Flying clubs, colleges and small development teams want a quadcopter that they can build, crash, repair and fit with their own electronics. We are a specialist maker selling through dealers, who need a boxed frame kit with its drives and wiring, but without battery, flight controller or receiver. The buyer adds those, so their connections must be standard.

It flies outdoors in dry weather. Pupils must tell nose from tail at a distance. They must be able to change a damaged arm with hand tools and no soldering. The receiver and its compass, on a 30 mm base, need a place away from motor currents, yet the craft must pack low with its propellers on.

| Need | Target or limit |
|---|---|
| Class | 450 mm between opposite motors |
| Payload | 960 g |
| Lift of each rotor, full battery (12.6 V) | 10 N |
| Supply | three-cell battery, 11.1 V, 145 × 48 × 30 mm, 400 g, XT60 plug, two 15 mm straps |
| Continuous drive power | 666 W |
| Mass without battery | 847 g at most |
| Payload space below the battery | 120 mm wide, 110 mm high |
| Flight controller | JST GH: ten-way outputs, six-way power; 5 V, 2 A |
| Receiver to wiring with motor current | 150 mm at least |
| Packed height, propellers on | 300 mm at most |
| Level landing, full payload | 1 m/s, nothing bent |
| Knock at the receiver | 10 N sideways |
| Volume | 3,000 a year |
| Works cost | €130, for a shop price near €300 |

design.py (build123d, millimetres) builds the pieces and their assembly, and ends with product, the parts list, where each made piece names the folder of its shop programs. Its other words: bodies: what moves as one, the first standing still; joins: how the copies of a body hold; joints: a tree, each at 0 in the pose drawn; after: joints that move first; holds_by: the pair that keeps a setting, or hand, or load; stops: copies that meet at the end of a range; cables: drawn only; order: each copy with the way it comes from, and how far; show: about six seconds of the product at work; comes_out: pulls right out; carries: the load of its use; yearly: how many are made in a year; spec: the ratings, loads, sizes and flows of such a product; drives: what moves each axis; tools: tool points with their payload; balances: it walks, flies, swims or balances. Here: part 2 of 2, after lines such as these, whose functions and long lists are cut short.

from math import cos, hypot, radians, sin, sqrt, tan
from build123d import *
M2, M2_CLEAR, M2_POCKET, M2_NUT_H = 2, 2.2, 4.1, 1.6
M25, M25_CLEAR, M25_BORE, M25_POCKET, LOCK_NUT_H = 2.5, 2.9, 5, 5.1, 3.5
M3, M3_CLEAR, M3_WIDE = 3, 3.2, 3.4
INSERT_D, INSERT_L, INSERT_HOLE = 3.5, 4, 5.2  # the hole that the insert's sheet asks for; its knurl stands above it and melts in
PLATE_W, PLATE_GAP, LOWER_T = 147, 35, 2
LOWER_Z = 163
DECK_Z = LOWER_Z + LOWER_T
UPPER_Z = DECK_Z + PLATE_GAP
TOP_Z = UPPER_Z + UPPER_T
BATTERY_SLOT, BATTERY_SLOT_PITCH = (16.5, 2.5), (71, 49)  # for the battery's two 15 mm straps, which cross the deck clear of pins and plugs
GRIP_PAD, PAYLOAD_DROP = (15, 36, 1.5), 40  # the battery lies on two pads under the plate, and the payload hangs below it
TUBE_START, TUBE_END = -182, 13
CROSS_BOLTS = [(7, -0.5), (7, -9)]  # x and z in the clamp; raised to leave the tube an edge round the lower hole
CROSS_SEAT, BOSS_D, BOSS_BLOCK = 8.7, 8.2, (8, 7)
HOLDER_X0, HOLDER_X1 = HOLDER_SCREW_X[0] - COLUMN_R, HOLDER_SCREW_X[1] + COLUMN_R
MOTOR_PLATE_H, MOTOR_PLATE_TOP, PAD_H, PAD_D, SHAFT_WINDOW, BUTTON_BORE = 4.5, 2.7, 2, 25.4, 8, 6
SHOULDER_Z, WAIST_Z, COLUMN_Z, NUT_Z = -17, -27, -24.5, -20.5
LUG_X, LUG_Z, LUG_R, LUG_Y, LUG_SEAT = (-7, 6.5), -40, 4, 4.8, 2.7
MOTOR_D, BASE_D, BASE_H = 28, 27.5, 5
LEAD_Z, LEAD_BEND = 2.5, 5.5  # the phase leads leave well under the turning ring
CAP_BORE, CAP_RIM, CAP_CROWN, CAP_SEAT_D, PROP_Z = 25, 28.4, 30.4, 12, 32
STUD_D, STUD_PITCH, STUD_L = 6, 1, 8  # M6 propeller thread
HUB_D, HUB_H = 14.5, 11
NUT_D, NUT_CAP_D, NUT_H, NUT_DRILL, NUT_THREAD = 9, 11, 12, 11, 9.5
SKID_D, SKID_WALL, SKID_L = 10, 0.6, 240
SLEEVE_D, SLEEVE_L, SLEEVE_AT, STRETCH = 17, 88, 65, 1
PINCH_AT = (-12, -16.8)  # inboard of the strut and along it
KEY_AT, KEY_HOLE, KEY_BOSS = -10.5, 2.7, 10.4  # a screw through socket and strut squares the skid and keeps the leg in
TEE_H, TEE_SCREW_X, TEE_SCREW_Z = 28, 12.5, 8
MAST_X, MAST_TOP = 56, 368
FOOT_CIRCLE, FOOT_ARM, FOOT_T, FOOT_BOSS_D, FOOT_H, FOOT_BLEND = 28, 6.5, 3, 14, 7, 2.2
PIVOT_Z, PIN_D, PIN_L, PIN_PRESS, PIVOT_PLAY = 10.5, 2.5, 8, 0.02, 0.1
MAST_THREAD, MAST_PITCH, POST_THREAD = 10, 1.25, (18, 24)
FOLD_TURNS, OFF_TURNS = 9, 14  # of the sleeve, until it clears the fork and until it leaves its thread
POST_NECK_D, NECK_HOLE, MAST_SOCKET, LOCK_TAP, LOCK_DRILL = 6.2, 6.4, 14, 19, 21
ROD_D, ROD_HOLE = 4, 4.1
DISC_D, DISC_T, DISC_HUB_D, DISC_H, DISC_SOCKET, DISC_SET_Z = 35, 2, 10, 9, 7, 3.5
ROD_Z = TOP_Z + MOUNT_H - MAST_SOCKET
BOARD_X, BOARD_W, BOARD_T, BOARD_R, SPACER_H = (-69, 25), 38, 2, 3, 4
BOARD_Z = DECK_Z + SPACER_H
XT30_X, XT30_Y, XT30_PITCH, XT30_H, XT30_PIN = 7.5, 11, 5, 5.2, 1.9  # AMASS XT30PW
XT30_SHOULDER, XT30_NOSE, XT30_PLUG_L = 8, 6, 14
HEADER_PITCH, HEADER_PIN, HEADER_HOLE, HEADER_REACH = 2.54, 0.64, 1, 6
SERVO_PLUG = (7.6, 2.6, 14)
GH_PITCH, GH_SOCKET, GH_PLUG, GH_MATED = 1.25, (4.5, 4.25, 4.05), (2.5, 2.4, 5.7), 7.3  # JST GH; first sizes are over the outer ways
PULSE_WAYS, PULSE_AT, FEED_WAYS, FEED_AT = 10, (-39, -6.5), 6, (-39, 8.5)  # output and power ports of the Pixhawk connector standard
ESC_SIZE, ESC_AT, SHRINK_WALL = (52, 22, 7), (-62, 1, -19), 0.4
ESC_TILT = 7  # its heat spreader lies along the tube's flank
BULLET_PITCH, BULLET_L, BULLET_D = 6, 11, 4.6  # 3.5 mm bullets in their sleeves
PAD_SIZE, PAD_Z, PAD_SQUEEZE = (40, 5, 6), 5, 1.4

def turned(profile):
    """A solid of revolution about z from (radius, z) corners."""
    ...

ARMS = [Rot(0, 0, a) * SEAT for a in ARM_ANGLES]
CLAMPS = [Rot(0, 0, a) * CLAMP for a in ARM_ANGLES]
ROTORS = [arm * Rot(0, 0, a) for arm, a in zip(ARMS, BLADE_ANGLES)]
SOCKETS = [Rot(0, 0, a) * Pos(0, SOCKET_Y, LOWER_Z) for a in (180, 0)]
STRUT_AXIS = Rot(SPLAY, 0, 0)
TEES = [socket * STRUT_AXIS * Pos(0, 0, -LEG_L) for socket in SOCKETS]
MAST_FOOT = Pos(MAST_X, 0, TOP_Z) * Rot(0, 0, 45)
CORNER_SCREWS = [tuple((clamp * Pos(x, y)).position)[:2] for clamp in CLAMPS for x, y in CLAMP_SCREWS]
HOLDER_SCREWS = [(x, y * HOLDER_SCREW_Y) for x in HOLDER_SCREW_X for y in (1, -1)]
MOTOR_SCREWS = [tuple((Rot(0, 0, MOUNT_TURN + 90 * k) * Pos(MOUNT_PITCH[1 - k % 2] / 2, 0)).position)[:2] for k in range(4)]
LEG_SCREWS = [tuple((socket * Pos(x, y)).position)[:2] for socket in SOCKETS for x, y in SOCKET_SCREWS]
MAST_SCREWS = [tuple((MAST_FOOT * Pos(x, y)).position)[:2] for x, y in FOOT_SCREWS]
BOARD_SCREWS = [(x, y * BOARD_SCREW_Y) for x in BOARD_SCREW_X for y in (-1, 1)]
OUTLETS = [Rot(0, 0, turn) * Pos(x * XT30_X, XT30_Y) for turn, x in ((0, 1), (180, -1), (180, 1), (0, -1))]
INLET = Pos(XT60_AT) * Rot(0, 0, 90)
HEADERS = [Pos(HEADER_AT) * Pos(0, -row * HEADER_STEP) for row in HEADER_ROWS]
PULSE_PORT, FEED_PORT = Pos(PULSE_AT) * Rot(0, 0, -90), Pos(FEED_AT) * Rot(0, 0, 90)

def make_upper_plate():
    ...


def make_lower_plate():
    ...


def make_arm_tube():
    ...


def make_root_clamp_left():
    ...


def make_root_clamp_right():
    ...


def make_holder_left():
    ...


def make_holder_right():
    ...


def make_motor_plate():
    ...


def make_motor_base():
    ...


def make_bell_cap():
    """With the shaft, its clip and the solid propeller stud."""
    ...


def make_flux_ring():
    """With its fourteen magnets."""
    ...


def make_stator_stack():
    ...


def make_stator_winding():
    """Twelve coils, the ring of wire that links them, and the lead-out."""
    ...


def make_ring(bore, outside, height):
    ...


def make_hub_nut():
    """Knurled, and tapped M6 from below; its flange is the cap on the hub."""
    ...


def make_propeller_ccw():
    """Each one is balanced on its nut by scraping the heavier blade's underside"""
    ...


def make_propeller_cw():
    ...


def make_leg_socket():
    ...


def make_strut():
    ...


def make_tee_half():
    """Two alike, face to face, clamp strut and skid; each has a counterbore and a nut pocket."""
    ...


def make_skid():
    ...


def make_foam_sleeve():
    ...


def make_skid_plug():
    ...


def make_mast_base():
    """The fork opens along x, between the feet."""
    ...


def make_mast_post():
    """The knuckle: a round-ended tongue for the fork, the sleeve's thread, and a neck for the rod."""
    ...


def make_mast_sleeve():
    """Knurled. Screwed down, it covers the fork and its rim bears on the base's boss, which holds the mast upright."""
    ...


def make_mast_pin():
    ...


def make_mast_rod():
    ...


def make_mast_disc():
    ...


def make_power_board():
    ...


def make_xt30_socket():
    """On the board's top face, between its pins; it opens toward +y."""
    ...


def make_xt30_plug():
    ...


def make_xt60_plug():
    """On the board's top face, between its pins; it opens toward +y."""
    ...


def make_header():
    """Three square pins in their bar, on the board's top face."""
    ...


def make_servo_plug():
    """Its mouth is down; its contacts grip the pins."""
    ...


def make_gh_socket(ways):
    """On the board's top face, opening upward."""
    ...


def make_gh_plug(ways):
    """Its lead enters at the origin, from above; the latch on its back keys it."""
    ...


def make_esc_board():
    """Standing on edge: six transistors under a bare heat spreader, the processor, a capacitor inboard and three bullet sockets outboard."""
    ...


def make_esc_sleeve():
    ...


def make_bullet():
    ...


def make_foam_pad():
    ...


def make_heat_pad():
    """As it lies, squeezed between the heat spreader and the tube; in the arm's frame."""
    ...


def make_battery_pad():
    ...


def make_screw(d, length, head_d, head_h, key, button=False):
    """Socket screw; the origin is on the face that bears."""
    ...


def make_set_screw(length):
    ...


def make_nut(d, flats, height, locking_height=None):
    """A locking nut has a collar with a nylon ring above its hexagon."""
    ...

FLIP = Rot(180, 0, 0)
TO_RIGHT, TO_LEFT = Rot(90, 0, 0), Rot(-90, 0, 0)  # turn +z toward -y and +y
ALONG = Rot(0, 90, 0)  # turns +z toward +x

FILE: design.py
PINCHES = [socket * Pos((STRUT_AXIS * Pos(0, *PINCH_AT)).position) * Rot(0, 0, -90) for socket in SOCKETS]
KEYS = [socket * Pos((STRUT_AXIS * Pos(0, 0, KEY_AT)).position) * Rot(0, 0, -90) for socket in SOCKETS]
TEE_HALVES = [tee * Rot(0, 0, turn) for tee in TEES for turn in (0, 180)]
ESC = Pos(ESC_AT) * Rot(-ESC_TILT, 0, 0)
BULLETS = [ESC * Pos(ESC_SIZE[0] / 2, 0, k * BULLET_PITCH) for k in (1, 0, -1)]
BOARD_TOP = Pos(0, 0, BOARD_Z + BOARD_T)
SIGNAL_PLUGS = [BOARD_TOP * header * Pos(0, 0, HEADER_PITCH) for header in HEADERS]
# Each loom has one plug on the board, and one lying on the upper plate for the flight controller
PULSE_PLUGS, FEED_PLUGS = ([BOARD_TOP * port * Pos(0, 0, GH_MATED), Pos(x, y, TOP_Z + GH_PLUG[1] / 2) * Rot(0, 0, turn) * TO_RIGHT]
                           for port, x, y, turn in ((PULSE_PORT, -12, -66, 170), (FEED_PORT, -30, -66, 165)))

if __name__ == "__main__":
    clamp_left, clamp_right, holder_left, holder_right = make_root_clamp_left(), make_root_clamp_right(), make_holder_left(), make_holder_right()
    tube, motor_plate, base, cap, ring = make_arm_tube(), make_motor_plate(), make_motor_base(), make_bell_cap(), make_flux_ring()
    stack, winding = make_stator_stack(), make_stator_winding()
    ccw, cw, hub_nut = make_propeller_ccw(), make_propeller_cw(), make_hub_nut()
    socket, strut, tee, skid, sleeve, plug = make_leg_socket(), make_strut(), make_tee_half(), make_skid(), make_foam_sleeve(), make_skid_plug()
    esc, shrink, pad, heat_pad, battery_pad, bullet = make_esc_board(), make_esc_sleeve(), make_foam_pad(), make_heat_pad(), make_battery_pad(), make_bullet()
    xt30_socket, xt30_plug, header, servo_plug = make_xt30_socket(), make_xt30_plug(), make_header(), make_servo_plug()
    pulse_plug, feed_plug = make_gh_plug(PULSE_WAYS), make_gh_plug(FEED_WAYS)
    shortest, short, medium, long = (make_screw(M25, length, 4.5, 2.5, 2) for length in (5, 6, 10, 22))
    small, small_nut = make_screw(M2, 20, 3.8, 2, 1.5), make_nut(M2, 4, M2_NUT_H)
    button, board_screw = make_screw(M3, 6, 5.7, 1.65, 2, button=True), make_screw(M3, 8, 5.7, 1.65, 2, button=True)
    nut, spacer = make_nut(M25, 5, 2.3, LOCK_NUT_H), make_ring(M3_CLEAR, 6, SPACER_H)
    insert = turned([(M25 / 2, 0), (M25 / 2, -INSERT_L), (INSERT_D / 2, -INSERT_L), (INSERT_D / 2, 0)])
    assembly = Compound(children=[
        Pos(0, 0, LOWER_Z) * make_lower_plate(),  # Lower plate-1
        Pos(0, 0, UPPER_Z) * make_upper_plate(),  # Upper plate-1
        *[Pos(x, y, TOP_Z) * shortest for x, y in CORNER_SCREWS],  # Upper screw
        *[Pos(x, y, LOWER_Z) * FLIP * short for x, y in CORNER_SCREWS],  # Lower screw
        *[Pos(x, y, UPPER_Z) * insert for x, y in CORNER_SCREWS],  # Upper insert
        *[Pos(x, y, DECK_Z) * FLIP * insert for x, y in CORNER_SCREWS],  # Lower insert
        *[at * clamp_left for at in CLAMPS[:2]],  # Front clamp left
        *[at * clamp_right for at in CLAMPS[:2]],  # Front clamp right
        *[at * clamp_left for at in CLAMPS[2:]],  # Rear clamp left
        *[at * clamp_right for at in CLAMPS[2:]],  # Rear clamp right
        *[at * Pos(x, -CROSS_SEAT, z) * TO_RIGHT * long for at in CLAMPS for x, z in CROSS_BOLTS],  # Clamp screw
        *[at * Pos(x, CROSS_SEAT, z) * TO_LEFT * nut for at in CLAMPS for x, z in CROSS_BOLTS],  # Clamp nut
        *[at * tube for at in ARMS],  # Arm tube
        *[at * holder_left for at in ARMS[:2]],  # Front holder left
        *[at * holder_right for at in ARMS[:2]],  # Front holder right
        *[at * holder_left for at in ARMS[2:]],  # Rear holder left
        *[at * holder_right for at in ARMS[2:]],  # Rear holder right
        *[at * Pos(x, -LUG_SEAT, LUG_Z) * TO_RIGHT * medium for at in ARMS for x in LUG_X],  # Lug screw
        *[at * Pos(x, LUG_SEAT, LUG_Z) * TO_LEFT * nut for at in ARMS for x in LUG_X],  # Lug nut
        *[at * motor_plate for at in ARMS[:2]],  # Front motor plate
        *[at * motor_plate for at in ARMS[2:]],  # Rear motor plate
        *[at * Pos(x, y, -PAD_H) * small for at in ARMS for x, y in HOLDER_SCREWS],  # Holder screw
        *[at * Pos(x, y, NUT_Z) * small_nut for at in ARMS for x, y in HOLDER_SCREWS],  # Holder nut
        *[at * Pos(x, y, -MOTOR_PLATE_TOP) * FLIP * button for at in ARMS for x, y in MOTOR_SCREWS],  # Motor screw
        *[at * base for at in ARMS],  # Motor base
        *[at * stack for at in ARMS],  # Stator stack
        *[at * winding for at in ARMS],  # Stator winding
        *[at * cap for at in ROTORS[::2]],  # Bell cap RH
        *[at * cap for at in ROTORS[1::2]],  # Bell cap LH
        *[at * ring for at in ROTORS],  # Flux ring
        *[at * Pos(0, 0, PROP_Z) * ccw for at in ROTORS[::2]],  # Propeller CCW
        *[at * Pos(0, 0, PROP_Z) * cw for at in ROTORS[1::2]],  # Propeller CW
        *[at * Pos(0, 0, PROP_Z) * hub_nut for at in ROTORS[::2]],  # Hub nut RH
        *[at * Pos(0, 0, PROP_Z) * hub_nut for at in ROTORS[1::2]],  # Hub nut LH
        *[at * ESC * esc for at in ARMS],  # Speed controller
        *[at * ESC * shrink for at in ARMS],  # Controller sleeve
        *[at * heat_pad for at in ARMS],  # Thermal pad
        *[at * ESC * Pos(0, PAD_SQUEEZE - ESC_SIZE[2] / 2, PAD_Z) * TO_RIGHT * pad for at in ARMS],  # Foam pad
        *[at * place * ALONG * bullet for at in ARMS for place in BULLETS],  # Bullet plug
        Pos(0, 0, BOARD_Z) * make_power_board(),  # Power board-1
        *[Pos(x, y, DECK_Z) * spacer for x, y in BOARD_SCREWS],  # Board spacer
        *[BOARD_TOP * Pos(x, y) * board_screw for x, y in BOARD_SCREWS],  # Board screw
        *[BOARD_TOP * at * xt30_socket for at in OUTLETS],  # Power socket
        *[BOARD_TOP * at * xt30_plug for at in OUTLETS],  # Power plug
        BOARD_TOP * INLET * make_xt60_plug(),  # Battery plug-1
        *[BOARD_TOP * at * header for at in HEADERS],  # Signal header
        *[at * servo_plug for at in SIGNAL_PLUGS],  # Signal plug
        BOARD_TOP * PULSE_PORT * make_gh_socket(PULSE_WAYS),  # Pulse socket-1
        BOARD_TOP * FEED_PORT * make_gh_socket(FEED_WAYS),  # Feed socket-1
        *[at * pulse_plug for at in PULSE_PLUGS],  # Pulse plug
        *[at * feed_plug for at in FEED_PLUGS],  # Feed plug
        *[Pos(x * BATTERY_SLOT_PITCH[0] / 2, 0, LOWER_Z) * FLIP * battery_pad for x in (1, -1)],  # Battery pad
        *[at * socket for at in SOCKETS],  # Leg socket
        *[Pos(x, y, LOWER_Z) * insert for x, y in LEG_SCREWS],  # Socket insert
        *[Pos(x, y, DECK_Z) * short for x, y in LEG_SCREWS],  # Socket screw
        *[at * Pos(0, -LUG_SEAT, 0) * TO_RIGHT * medium for at in PINCHES],  # Pinch screw
        *[at * Pos(0, LUG_SEAT, 0) * TO_LEFT * nut for at in PINCHES],  # Pinch nut
        *[at * Pos(0, -CROSS_SEAT, 0) * TO_RIGHT * long for at in KEYS],  # Strut screw
        *[at * Pos(0, CROSS_SEAT, 0) * TO_LEFT * nut for at in KEYS],  # Strut nut
        *[at * strut for at in TEES],  # Strut
        *[at * tee for at in TEE_HALVES],  # Tee half
        *[at * Pos(TEE_SCREW_X, LUG_SEAT, TEE_SCREW_Z) * TO_LEFT * medium for at in TEE_HALVES],  # Tee screw
        *[at * Pos(-TEE_SCREW_X, LUG_SEAT, TEE_SCREW_Z) * TO_LEFT * nut for at in TEE_HALVES],  # Tee nut
        *[at * ALONG * Pos(0, 0, -SKID_L / 2) * skid for at in TEES],  # Skid
        *[at * ALONG * Pos(0, 0, SLEEVE_AT - SLEEVE_L / 2) * sleeve for at in TEE_HALVES],  # Foam sleeve
        *[at * ALONG * Pos(0, 0, SKID_L / 2) * plug for at in TEE_HALVES],  # Skid plug
        MAST_FOOT * make_mast_base(),  # Mast base-1
        *[Pos(x, y, TOP_Z + FOOT_T) * medium for x, y in MAST_SCREWS],  # Mast screw
        *[Pos(x, y, UPPER_Z) * FLIP * nut for x, y in MAST_SCREWS],  # Mast nut
        MAST_FOOT * Pos(0, PIN_L / 2, PIVOT_Z) * TO_RIGHT * make_mast_pin(),  # Mast pin-1
        MAST_FOOT * make_mast_post(),  # Mast post-1
        MAST_FOOT * Pos(0, 0, FOOT_H) * make_mast_sleeve(),  # Mast sleeve-1
        Pos(MAST_X, 0, ROD_Z) * make_mast_rod(),  # Mast rod-1
        Pos(MAST_X, 0, MAST_TOP - DISC_H) * make_mast_disc(),  # Mast disc-1
        Pos(MAST_X - ROD_D / 2 - 3, 0, MAST_TOP - DISC_H + DISC_SET_Z) * Rot(0, -90, 0) * make_set_screw(3),  # Disc set screw-1
    ])


def copies(name, each=1, k=0):
    """The k-th set of so many copies of a piece."""
    return [f"{name}-{k * each + i + 1}" for i in range(each)]


def coloured(name, k):
    """Orange fittings are on the two front arms."""
    return f"{('Front', 'Rear')[k // 2]} {name}-{k % 2 + 1}"


def handed(name, k):
    """Anticlockwise rotors have right-hand threads and the others left-hand ones, so that the drive tightens them."""
    return f"{name} {(('CCW', 'CW') if name == 'Propeller' else ('RH', 'LH'))[k % 2]}-{k // 2 + 1}"


def point(at, *place):
    return [round(v, 3) for v in (at * Pos(*place)).position]


def way(at, *direction):
    return [round(v, 6) for v in ((at * Pos(*direction)).position - at.position).normalized()]


def put(names, at, direction, travel):
    return {"put": names if isinstance(names, list) else [names], "from": way(at, *direction), "travel": travel}


WORLD = Location()
UP, DOWN, LEFT, RIGHT, OUT, IN = (0, 0, 1), (0, 0, -1), (0, 1, 0), (0, -1, 0), (1, 0, 0), (-1, 0, 0)
ROTOR_NAMES = ("front right", "front left", "rear left", "rear right")


def motor_copies(k):
    return [f"Motor base-{k + 1}", f"Stator stack-{k + 1}", f"Stator winding-{k + 1}", f"Flux ring-{k + 1}", handed("Bell cap", k)]


def rotor_copies(k):
    return [handed("Bell cap", k), f"Flux ring-{k + 1}", handed("Propeller", k), handed("Hub nut", k)]


def arm_joins(k):
    n, inserts = k + 1, range(4 * k + 1, 4 * k + 5)
    return [[handed("Propeller", k), handed("Hub nut", k), "overmould"],
            *[[coloured(f"{part} {side}", k), f"Arm tube-{n}", "clamp"] for part in ("clamp", "holder") for side in ("left", "right")],
            *[[f"{level} insert-{i}", coloured("clamp left" if i % 2 else "clamp right", k), "press"] for level in ("Upper", "Lower") for i in inserts],  # knurled and set hot
            [f"Foam pad-{n}", f"Controller sleeve-{n}", "glue"], [f"Thermal pad-{n}", f"Speed controller-{n}", "glue"],  # self-adhesive
            *[[bullet, f"Speed controller-{n}", "press"] for bullet in copies("Bullet plug", 3, k)],  # sprung contacts that unplug by hand
            [f"Power plug-{n}", f"Power socket-{n}", "press"], [f"Signal plug-{n}", f"Signal header-{n}", "press"]]  # sprung contacts that unplug by hand


def leg_joins(k):
    n = k + 1
    return [[f"Leg socket-{n}", f"Strut-{n}", "clamp"],
            *[[half, f"{tube}-{n}", "clamp"] for half in copies("Tee half", 2, k) for tube in ("Strut", "Skid")],
            *[[insert, f"Leg socket-{n}", "press"] for insert in copies("Socket insert", 4, k)],  # knurled and set hot
            *[[plug, f"Skid-{n}", "press"] for plug in copies("Skid plug", 2, k)],
            *[[sleeve, f"Skid-{n}", "press"] for sleeve in copies("Foam sleeve", 2, k)]]  # stretched over the tube


ON_BOARD = ["Battery plug-1", *copies("Power socket", 4), *copies("Signal header", 4), "Pulse socket-1", "Feed socket-1"]
CENTRE_JOINS = [*[[part, "Power board-1", "solder"] for part in ON_BOARD],
                *[[f"{loom} plug-1", f"{loom} socket-1", "press"] for loom in ("Pulse", "Feed")],  # sprung contacts and a latch
                *[[pad, "Lower plate-1", "glue"] for pad in copies("Battery pad", 2)],  # self-adhesive
                ["Mast pin-1", "Mast base-1", "press"], ["Mast rod-1", "Mast post-1", "glue"]]


def arm_steps(k):
    n, arm, clamp = k + 1, ARMS[k], CLAMPS[k]
    halves = (("left", LEFT, slice(0, 4, 2)), ("right", RIGHT, slice(1, 4, 2)))
    return [
        {"group": f"motor {n}", "steps": [{"put": motor_copies(k)}, put(coloured("motor plate", k), arm, DOWN, 12), put(copies("Motor screw", 4, k), arm, DOWN, 12)]},
        {"group": f"controller {n}", "steps": [{"put": [f"Speed controller-{n}", f"Controller sleeve-{n}"]}, put(f"Thermal pad-{n}", arm * ESC, LEFT, 8), put(f"Foam pad-{n}", arm * ESC, RIGHT, 8),
                                               put(copies("Bullet plug", 3, k), arm, OUT, 12)]},
        *[{"group": f"clamp {side} {n}", "steps": [{"put": [coloured(f"clamp {side}", k)]}, put(copies("Upper insert", 4, k)[own], clamp, UP, 8), put(copies("Lower insert", 4, k)[own], clamp, DOWN, 8)]}
          for side, _, own in halves],
        *[{"group": f"holder {side} {n}", "steps": [{"put": [coloured(f"holder {side}", k)]}, put(copies("Holder nut", 4, k)[own], arm, outward, 10)]} for side, outward, own in halves],
        {"group": f"arm {n}", "steps": [{"put": [f"Arm tube-{n}"]}, put(f"@controller {n}", arm, OUT, 110),
                                        *[put(f"@{part} {side} {n}", arm, outward, 20) for part in ("holder", "clamp") for side, outward, _ in halves],
                                        put(f"@motor {n}", arm, UP, 15), put(copies("Holder screw", 4, k), arm, UP, 65),
                                        put(copies("Lug nut", 2, k) + copies("Clamp nut", 2, k), arm, LEFT, 15), put(copies("Lug screw", 2, k) + copies("Clamp screw", 2, k), arm, RIGHT, 30)]},
        {"group": f"propeller {n}", "steps": [{"put": [handed("Hub nut", k)]}, put(handed("Propeller", k), arm, DOWN, 15)]}]


def leg_steps(k):
    n, tee = k + 1, TEES[k]
    return [
        {"group": f"socket {n}", "steps": [{"put": [f"Leg socket-{n}"]}, put(copies("Socket insert", 4, k), WORLD, UP, 8), put([f"Pinch nut-{n}", f"Strut nut-{n}"], PINCHES[k], LEFT, 20)]},
        {"group": f"leg {n}", "steps": [{"put": [f"Tee half-{2 * n - 1}"]}, put([f"Skid-{n}", f"Strut-{n}"], tee, RIGHT, 15), put(f"Tee half-{2 * n}", tee, RIGHT, 15),
                                        *[put(copies(part, 1, 2 * k + i), TEE_HALVES[2 * k + i], LEFT, 20) for part in ("Tee nut", "Tee screw") for i in (0, 1)],
                                        *[put(f"{part}-{2 * k + i + 1}", TEE_HALVES[2 * k + i], OUT, travel) for part, travel in (("Foam sleeve", 105), ("Skid plug", 15)) for i in (0, 1)]]}]


def cable(d, finish, *stations):
    """Stations are (place, point, direction)."""
    return {"d": d, "finish": f"{finish} plastic", "through": [["frame", point(at, *spot), way(at, *heading)] for at, spot, heading in stations]}


def phase_leads(k):
    """Red and blue change places on the clockwise arms, which reverses those motors."""
    arm, loop, bullets = ARMS[k], HOLDER_X1 + 2, BULLETS[::-1] if k % 2 else BULLETS
    return [cable(1.8, colour, (arm, (9.5, y, LEAD_Z), OUT), (arm, (loop - LEAD_BEND, y, LEAD_Z), OUT), (arm, (loop, y, LEAD_Z - LEAD_BEND), DOWN), (arm, (loop, y, z + LEAD_BEND), DOWN),
                  (arm, (loop - LEAD_BEND, y, z), IN), (arm, (5, y, z), IN), (arm * bullet, (BULLET_L, 0, 0), IN)) for colour, y, z, bullet in zip(("red", "black", "blue"), (-2, 0, 2), (-15, -16, -17), bullets)]


# Each supply pair's way over the board, in its outlet's frame: height, then offset and heading at the board's middle
SUPPLY_WAYS = [(16, 6, (-0.35, 1, 0)), (21, -6, (0.35, 1, 0)), (21, 6, (-0.35, 1, 0)), (16, -6, (0.35, 1, 0))]


def supply_leads(k):
    """From the controller out of the tube, over the board and down into the plug at its far edge."""
    arm, outlet, (high, offset, heading) = ARMS[k], BOARD_TOP * Pos(0, 0, XT30_H / 2) * OUTLETS[k], SUPPLY_WAYS[k]
    start, back = ESC_AT[0] - ESC_SIZE[0] / 2, XT30_SHOULDER + XT30_PLUG_L
    return [cable(2.6, colour, (arm * ESC, (-ESC_SIZE[0] / 2, 0, 4.7 + 1.8 * s), IN), (arm, (start - 30, 2 * s, -11), IN), (arm, (TUBE_START, 1.5 * s, -11), IN),
                  (outlet, (offset + 1.6 * s, -XT30_Y, high), heading), (outlet, (s * XT30_PITCH / 2, back, high), LEFT),
                  (outlet, (s * XT30_PITCH / 2, back + high / 2, high / 2), DOWN), (outlet, (s * XT30_PITCH / 2, back, 0), RIGHT))
            for colour, s in (("red", 1), ("black", -1))]


# Where each signal pair runs between its tube and its header: point above the lower plate, and direction. The front pairs' slack lies on the deck
SIGNAL_WAYS = [[((24, -32, 16), (-1, -0.4, -0.6)), ((8, -46, 5), (-1, -0.3, -0.2)), ((-12, -46, 5), (-1, 0.4, 0.1)), ((-25, -29, 11), (-0.5, 1, 0.4)), ((-23, -13, 20), (-0.2, 1, 0.9)), ((-38, -4, 32), (-1, 0, 0.1))],
               [((24, 32, 16), (-1, 0.4, -0.6)), ((8, 46, 5), (-1, 0.3, -0.2)), ((-12, 46, 5), (-1, -0.4, 0.1)), ((-25, 29, 11), (-0.3, -1, 0.6)), ((-26, 12, 24), (-0.1, -1, 0.3)), ((-38, -9, 26), (-1, -0.5, 0))],
               [((-30, 23, 20), (-0.2, -1, 0.2)), ((-39, 0, 26), (-0.8, -1, 0))],
               [((-29, -23, 20), (0, 1, 0)), ((-39, -15, 26), (-1, 0.1, 0.4))]]


def signal_leads(k):
    """White carries the pulse, on the header's front pin; black is ground, on the rear one."""
    arm, start, (_, _, top) = ARMS[k], ESC_AT[0] - ESC_SIZE[0] / 2, SERVO_PLUG
    return [cable(1.2, colour, (arm * ESC, (-ESC_SIZE[0] / 2, 0.7 * s, 1), IN), (arm, (start - 30, 0.9 * s, -15), IN), (arm, (TUBE_START, 0, 0.9 * s - 15), IN),
                  *[(Pos(0, 0, DECK_Z + 0.9 * s), spot, heading) for spot, heading in SIGNAL_WAYS[k]],
                  (SIGNAL_PLUGS[k], (7, 0, top + 6 + s), IN), (SIGNAL_PLUGS[k], (-HEADER_PITCH * s, 0, top), DOWN))
            for colour, s in (("white", -1), ("black", 1))]


# Where the looms run from the board, under the supply pairs and up through the right window: point above the lower plate, and direction.
# With their slack drawn out they reach any edge of a flight controller in the middle of the upper plate
PULSE_WAY = [((-33, -10, 20), (1, -0.6, 0)), ((-21, -29, 17), (0.3, -1, -0.3)), ((-19, -56, 6), (0.2, -1, -0.3)), ((-4, -66, 3), (1, 0, 0)), ((8, -54, 12), (0.2, 1, 1)), ((5, -47, 30), (-0.3, 0, 1)),
             ((-4, -54, 40), (-1, -0.9, 0))]
FEED_WAY = [((-32, 10, 20), (1, 0.2, 0)), ((-6, 8, 19), (1, -0.5, 0)), ((6, -12, 19), (0, -1, 0)), ((-8, -28, 19), (-1, -0.5, 0)), ((-15, -37, 28), (0, -0.5, 1)), ((-15, -44, 39), (-0.4, -0.9, 0.7)),
            ((-24, -53, 40), (-0.8, -1, -0.3))]


def loom(colour, plugs, route):
    return cable(2, colour, (plugs[0], (0, 0, 0), UP), *[(Pos(0, 0, DECK_Z), spot, heading) for spot, heading in route], (plugs[1], (0, 0, 0), DOWN))


def spin(*degrees, seconds):
    return {"move": {f"{name} rotor": turn * (1, -1)[k % 2] for k, (name, turn) in enumerate(zip(ROTOR_NAMES, degrees))}, "seconds": seconds, "steady": True}


def made(folder, material, finish, **more):
    return {"folder": folder, "material": material, "finish": finish, **more}


def thread(male, d, pitch, start, end, **more):
    return {"male": male, "d": d, "pitch": pitch, "from": list(start), "to": list(end), **more}


HARD_ALLOY = "aluminium 7075-T6"
ARM_ALLOY = "aluminium 6063-T6"
NYLON, ALLOY = "PA6-GF30", "aluminium 6061-T6"
BLACK, ORANGE, ANODISED = "#1c1c1e plastic", "#e0622a plastic", "black anodised"
MOTOR = "brushless outrunner motor 2216, 880 KV, 22 A, shaft 6"
CONTROLLER = "brushless speed controller 20 A, 3 to 4 cells, PWM input"
STUD = [thread(True, STUD_D, STUD_PITCH, (0, 0, PROP_Z), (0, 0, PROP_Z + STUD_L))]
HUB_THREAD = [thread(False, STUD_D, STUD_PITCH, (0, 0, 0), (0, 0, NUT_THREAD))]
KV, CELLS_V, IDLE_A, RATED_A, PEAK_A = 880, 11.1, 0.8, 15, 20
TORQUE_PER_A = 9.55 / KV
PAYLOAD_KG, BATTERY_KG, FULL_THRUST = 0.96, 0.4, 10  # the structure's load in newtons from each rotor, on a full battery at 12.6 V; at 11.1 V it gives 8.3

product = {
    "name": "Quadcopter frame kit 450",
    "yearly": 3000,
    "pieces": {
        "Lower plate": made("lower_plate", HARD_ALLOY, ANODISED, threads=[thread(False, M3, 0.5, (x, y, 0), (x, y, LOWER_T)) for x, y in BOARD_SCREWS]),
        "Upper plate": made("upper_plate", HARD_ALLOY, ANODISED),
        "Arm tube": made("arm_tube", ARM_ALLOY, ANODISED),
        **{f"{end} {name}": made(folder, NYLON, colour) for end, colour in (("Front", ORANGE), ("Rear", BLACK))
           for name, folder in (("clamp left", "root_clamp_left"), ("clamp right", "root_clamp_right"), ("holder left", "holder_left"), ("holder right", "holder_right"), ("motor plate", "motor_plate"))},
        "Propeller CCW": made("propeller_ccw", NYLON, "#2e2c2a plastic"),
        "Propeller CW": made("propeller_cw", NYLON, "#2e2c2a plastic"),
        "Hub nut RH": made("hub_nut_rh", ALLOY, "aluminium", threads=HUB_THREAD),
        "Hub nut LH": made("hub_nut_lh", ALLOY, ANODISED, threads=HUB_THREAD),
        "Foam pad": made("foam_pad", "foam", "dark grey foam"),
        "Battery pad": made("battery_pad", "silicone", "black rubber"),
        "Power board": made("power_board", "FR4", "black plastic"),
        "Leg socket": made("leg_socket", NYLON, BLACK),
        "Strut": made("strut", HARD_ALLOY, ANODISED),
        "Tee half": made("tee_half", NYLON, BLACK),
        "Skid": made("skid", HARD_ALLOY, ANODISED),
        "Foam sleeve": made("foam_sleeve", "foam", "black foam"),
        "Skid plug": made("skid_plug", "TPE", "black rubber"),
        "Mast base": made("mast_base", ALLOY, ANODISED),
        "Mast post": made("mast_post", ALLOY, ANODISED, threads=[thread(True, MAST_THREAD, MAST_PITCH, *[(0, 0, z) for z in POST_THREAD])]),
        "Mast sleeve": made("mast_sleeve", ALLOY, ANODISED, threads=[thread(False, MAST_THREAD, MAST_PITCH, (0, 0, 0), (0, 0, LOCK_TAP))]),
        "Mast rod": made("mast_rod", HARD_ALLOY, ANODISED),
        "Mast disc": made("mast_disc", ALLOY, ANODISED),
        "Mast pin": {"bought": "ISO2338 2.5x8"},
        # The motor is one unit of 65 g, and the controller another; each is several pieces for its materials
        "Motor base": {"bought": MOTOR, "material": "aluminium", "finish": ANODISED, "grams": 9, "threads": [thread(False, M3, 0.5, (x, y, 0), (x, y, BASE_H)) for x, y in MOTOR_SCREWS]},
        "Stator stack": {"bought": MOTOR, "material": "electrical steel", "finish": "#3f6b4a paint", "grams": 18},
        "Stator winding": {"bought": MOTOR, "material": "copper", "finish": "copper", "grams": 10},
        "Flux ring": {"bought": MOTOR, "material": "steel", "finish": "#3c3f42 paint", "grams": 21},
        "Bell cap RH": {"bought": MOTOR, "material": "aluminium and steel", "finish": ANODISED, "grams": 7, "threads": STUD},
        "Bell cap LH": {"bought": MOTOR, "material": "aluminium and steel", "finish": ANODISED, "grams": 7, "threads": STUD},
        "Speed controller": {"bought": CONTROLLER, "material": "FR4", "finish": "green plastic", "grams": 13},
        "Controller sleeve": {"bought": CONTROLLER, "material": "PVC", "finish": "black plastic", "grams": 1},
        "Thermal pad": {"bought": "silicone thermal pad 26 x 10 x 2, 3 W/mK, self-adhesive on one side", "material": "silicone", "finish": "grey rubber", "grams": 1.3},
        "Bullet plug": {"bought": "bullet connector 3.5 mm, 40 A, male, sleeved", "material": "brass", "finish": "gold", "grams": 0.7},
        "Power socket": {"bought": "connector XT30PW-F, 30 A", "material": "PA6", "finish": "#d9a520 plastic", "grams": 1.4},
        "Power plug": {"bought": "connector XT30U-M, 30 A", "material": "PA6", "finish": "#d9a520 plastic", "grams": 0.9},
        "Battery plug": {"bought": "battery plug XT60PW-M, 60 A", "material": "PA6", "finish": "#d9a520 plastic", "grams": 4},
        "Signal header": {"bought": "servo pin header, 3 ways at 2.54, upright", "material": "PA6", "finish": "black plastic", "grams": 0.18},
        "Signal plug": {"bought": "servo plug, 3 ways at 2.54", "material": "PA6", "finish": "black plastic", "grams": 0.4},
        "Pulse socket": {"bought": "socket JST GH BM10B-GHS-TBT, 10 ways, 1 A", "material": "PA6", "finish": "white plastic", "grams": 0.3},
        "Feed socket": {"bought": "socket JST GH BM06B-GHS-TBT, 6 ways, 1 A", "material": "PA6", "finish": "white plastic", "grams": 0.2},
        "Pulse plug": {"bought": "plug JST GH, 10 ways, 1 A", "material": "PA6", "finish": "black plastic", "grams": 0.2},
        "Feed plug": {"bought": "plug JST GH, 6 ways, 1 A", "material": "PA6", "finish": "white plastic", "grams": 0.15},
        "Board spacer": {"bought": "round spacer M3 x 4, bore 3.2, outside 6, nylon", "material": "PA6", "finish": "black plastic", "grams": 0.09},
        **{f"{name} screw": {"bought": size, "finish": "blackened steel"} for size, names in (
            ("ISO4762 M2.5x5", ("Upper",)), ("ISO4762 M2.5x6", ("Lower", "Socket")), ("ISO4762 M2.5x10", ("Lug", "Pinch", "Tee", "Mast")), ("ISO4762 M2.5x22", ("Clamp", "Strut")),
            ("ISO4762 M2x20", ("Holder",)), ("ISO7380 M3x6", ("Motor",)), ("ISO7380 M3x8", ("Board",)), ("ISO4026 M3x3", ("Disc set",))) for name in names},
        **{f"{name} nut": {"bought": "nylon-insert lock nut M2.5, DIN 985 type, 5 across flats, 3.5 high", "material": "steel", "finish": "blackened steel", "grams": 0.3,
                           "threads": [thread(False, M25, 0.45, (0, 0, 0), (0, 0, LOCK_NUT_H))]} for name in ("Clamp", "Lug", "Pinch", "Strut", "Tee", "Mast")},
        "Holder nut": {"bought": "ISO4032 M2", "finish": "blackened steel"},
        **{f"{name} insert": {"bought": "INSERT M2.5x4"} for name in ("Upper", "Lower", "Socket")},
    },
    "bodies": {"frame": ["Lower plate-1"], **{f"{name} rotor": rotor_copies(k) for k, name in enumerate(ROTOR_NAMES)},
               "mast": ["Mast post-1", "Mast rod-1", "Mast disc-1", "Disc set screw-1"], "mast sleeve": ["Mast sleeve-1"]},
    # Screws without a locking nut are set with thread-locker; only their threads are listed
    "joins": [join for k in range(4) for join in arm_joins(k)] + leg_joins(0) + leg_joins(1) + CENTRE_JOINS,

    "joints": [*[{"name": f"{name} rotor", "type": "hinge", "on": "frame", "moves": f"{name} rotor", "at": point(arm, 0, 0, PROP_Z), "axis": way(arm, *UP)} for name, arm in zip(ROTOR_NAMES, ARMS)],
               {"name": "mast fold", "type": "hinge", "on": "frame", "moves": "mast", "at": point(MAST_FOOT, 0, 0, PIVOT_Z), "axis": way(MAST_FOOT, *LEFT), "range": [-90, 90],
                "after": {"mast lock": 360 * FOLD_TURNS}, "holds_by": ["Mast sleeve-1", "Mast base-1"]},
               {"name": "mast lock", "type": "screw", "on": "mast", "moves": "mast sleeve", "at": point(MAST_FOOT, 0, 0, FOOT_H), "axis": list(UP), "pitch": MAST_PITCH,
                "range": [0, 360 * OFF_TURNS], "comes_out": True}],
    "stops": [{"joint": "mast fold", "at": angle, "between": ["Mast post-1", "Mast base-1"]} for angle in (-90, 90)] + [{"joint": "mast lock", "at": 0, "between": ["Mast sleeve-1", "Mast base-1"]}],
    # The speed is that without a propeller
    "drives": [{"joint": f"{name} rotor", "by": [f"Stator stack-{k + 1}", f"Flux ring-{k + 1}"], "rated": round((RATED_A - IDLE_A) * TORQUE_PER_A, 3),
                "peak": round((PEAK_A - IDLE_A) * TORQUE_PER_A, 3), "speed": round(6 * KV * CELLS_V)} for k, name in enumerate(ROTOR_NAMES)],
    "tools": [{"on": "Lower plate-1", "at": [0, 0, LOWER_Z - PAYLOAD_DROP], "payload_kg": PAYLOAD_KG}],
    "carries": [{"on": ["Lower plate-1"], "newtons": round(9.81 * (PAYLOAD_KG + BATTERY_KG), 1)}],
    "balances": True,
    # Main rail: the user's three-cell battery, 11.1 V, 60 A, through the XT60 plug on the power board. The propellers draw 13 A each at most; the controllers' 20 A flows only in a spin-up.
    # Each motor: XT30 outlet, 16 AWG pair, 20 A controller in its arm, three bullets, three 20 AWG phase leads. It has no brake, and back-EMF stands for an encoder.
    # Each controller gives its heat to the arm's wall through a thermal pad, on which the foam pad presses it; the arm lies in the propeller's wash.
    # 5 V rail: the board's step-down converter, 2 A. The white six-way loom takes it, with the battery's voltage divided by 11, to the user's flight controller, which feeds the receivers.
    # The black ten-way loom brings the four pulses and ground to the board, and a white and black pair takes each from its header to its controller, which stops its motor when the pulse fails.
    # There is no stop button and, as is usual on multirotors, no fuse: pulling the battery's plug cuts all four drives. The controllers guard against low voltage and heat, the board's clamp diode against surges.
    "cables": [lead for k in range(4) for lead in supply_leads(k) + phase_leads(k) + signal_leads(k)] + [loom("black", PULSE_PLUGS, PULSE_WAY), loom("white", FEED_PLUGS, FEED_WAY)],
    "order": [
        *[step for k in range(4) for step in arm_steps(k)], *leg_steps(0), *leg_steps(1),
        {"group": "board", "steps": [{"put": ["Power board-1"]}, put(ON_BOARD, WORLD, UP, 10)]},
        {"group": "mast", "steps": [{"put": ["Mast base-1"]}, put("Mast post-1", WORLD, UP, 15), put("Mast pin-1", MAST_FOOT, LEFT, 15), put("Mast sleeve-1", WORLD, UP, 30), put("Mast rod-1", WORLD, UP, 25)]},
        {"group": "lid", "steps": [{"put": ["Upper plate-1"]}, put("@mast", WORLD, UP, 10), put(copies("Mast screw", 4), WORLD, UP, 15), put(copies("Mast nut", 4), WORLD, DOWN, 10)]},
        {"put": ["Lower plate-1"]},
        put(["@socket 1"], WORLD, DOWN, 10), put(["@socket 2"], WORLD, DOWN, 10), put(copies("Socket screw", 8), WORLD, UP, 12), put(copies("Battery pad", 2), WORLD, DOWN, 10),
        put(copies("Board spacer", 4), WORLD, UP, 10), put("@board", WORLD, UP, 15), put(copies("Board screw", 4), WORLD, UP, 15),
        *[put(f"@arm {k + 1}", WORLD, UP, 50) for k in range(4)], put(copies("Lower screw", 16), WORLD, DOWN, 12),
        put(["Pulse plug-1", "Feed plug-1", *copies("Signal plug", 4)], WORLD, UP, 15), *[put(f"Power plug-{k + 1}", OUTLETS[k], LEFT, 8) for k in range(4)],
        put("@lid", WORLD, UP, 20), put(copies("Upper screw", 16), WORLD, UP, 12), put(["Pulse plug-2", "Feed plug-2"], WORLD, UP, 10),
        *[step for k in (0, 1) for step in (put(f"@leg {k + 1}", TEES[k], DOWN, 30), put([f"Strut screw-{k + 1}", f"Pinch screw-{k + 1}"], PINCHES[k], RIGHT, 30))],
        put("Mast disc-1", WORLD, UP, 15), put("Disc set screw-1", WORLD, IN, 20),
        *[put(f"@propeller {k + 1}", ARMS[k], UP, 15) for k in range(4)]],
    "show": [spin(180, 180, 180, 180, seconds=1), spin(1260, 1260, 1260, 1260, seconds=1.5), spin(1980, 1980, 2700, 2700, seconds=1.3), spin(3420, 2700, 4140, 3420, seconds=1.3),
             spin(3600, 2880, 4320, 3600, seconds=1)],
    "spec": {"grams": 847, "volts": CELLS_V, "watts": round(4 * RATED_A * CELLS_V),
             "loads": [{"on": handed("Hub nut", k), "newtons": FULL_THRUST, "way": way(arm, *UP), "at": point(arm, 0, 0, PROP_Z + HUB_H / 2)} for k, arm in enumerate(ARMS)]},
}
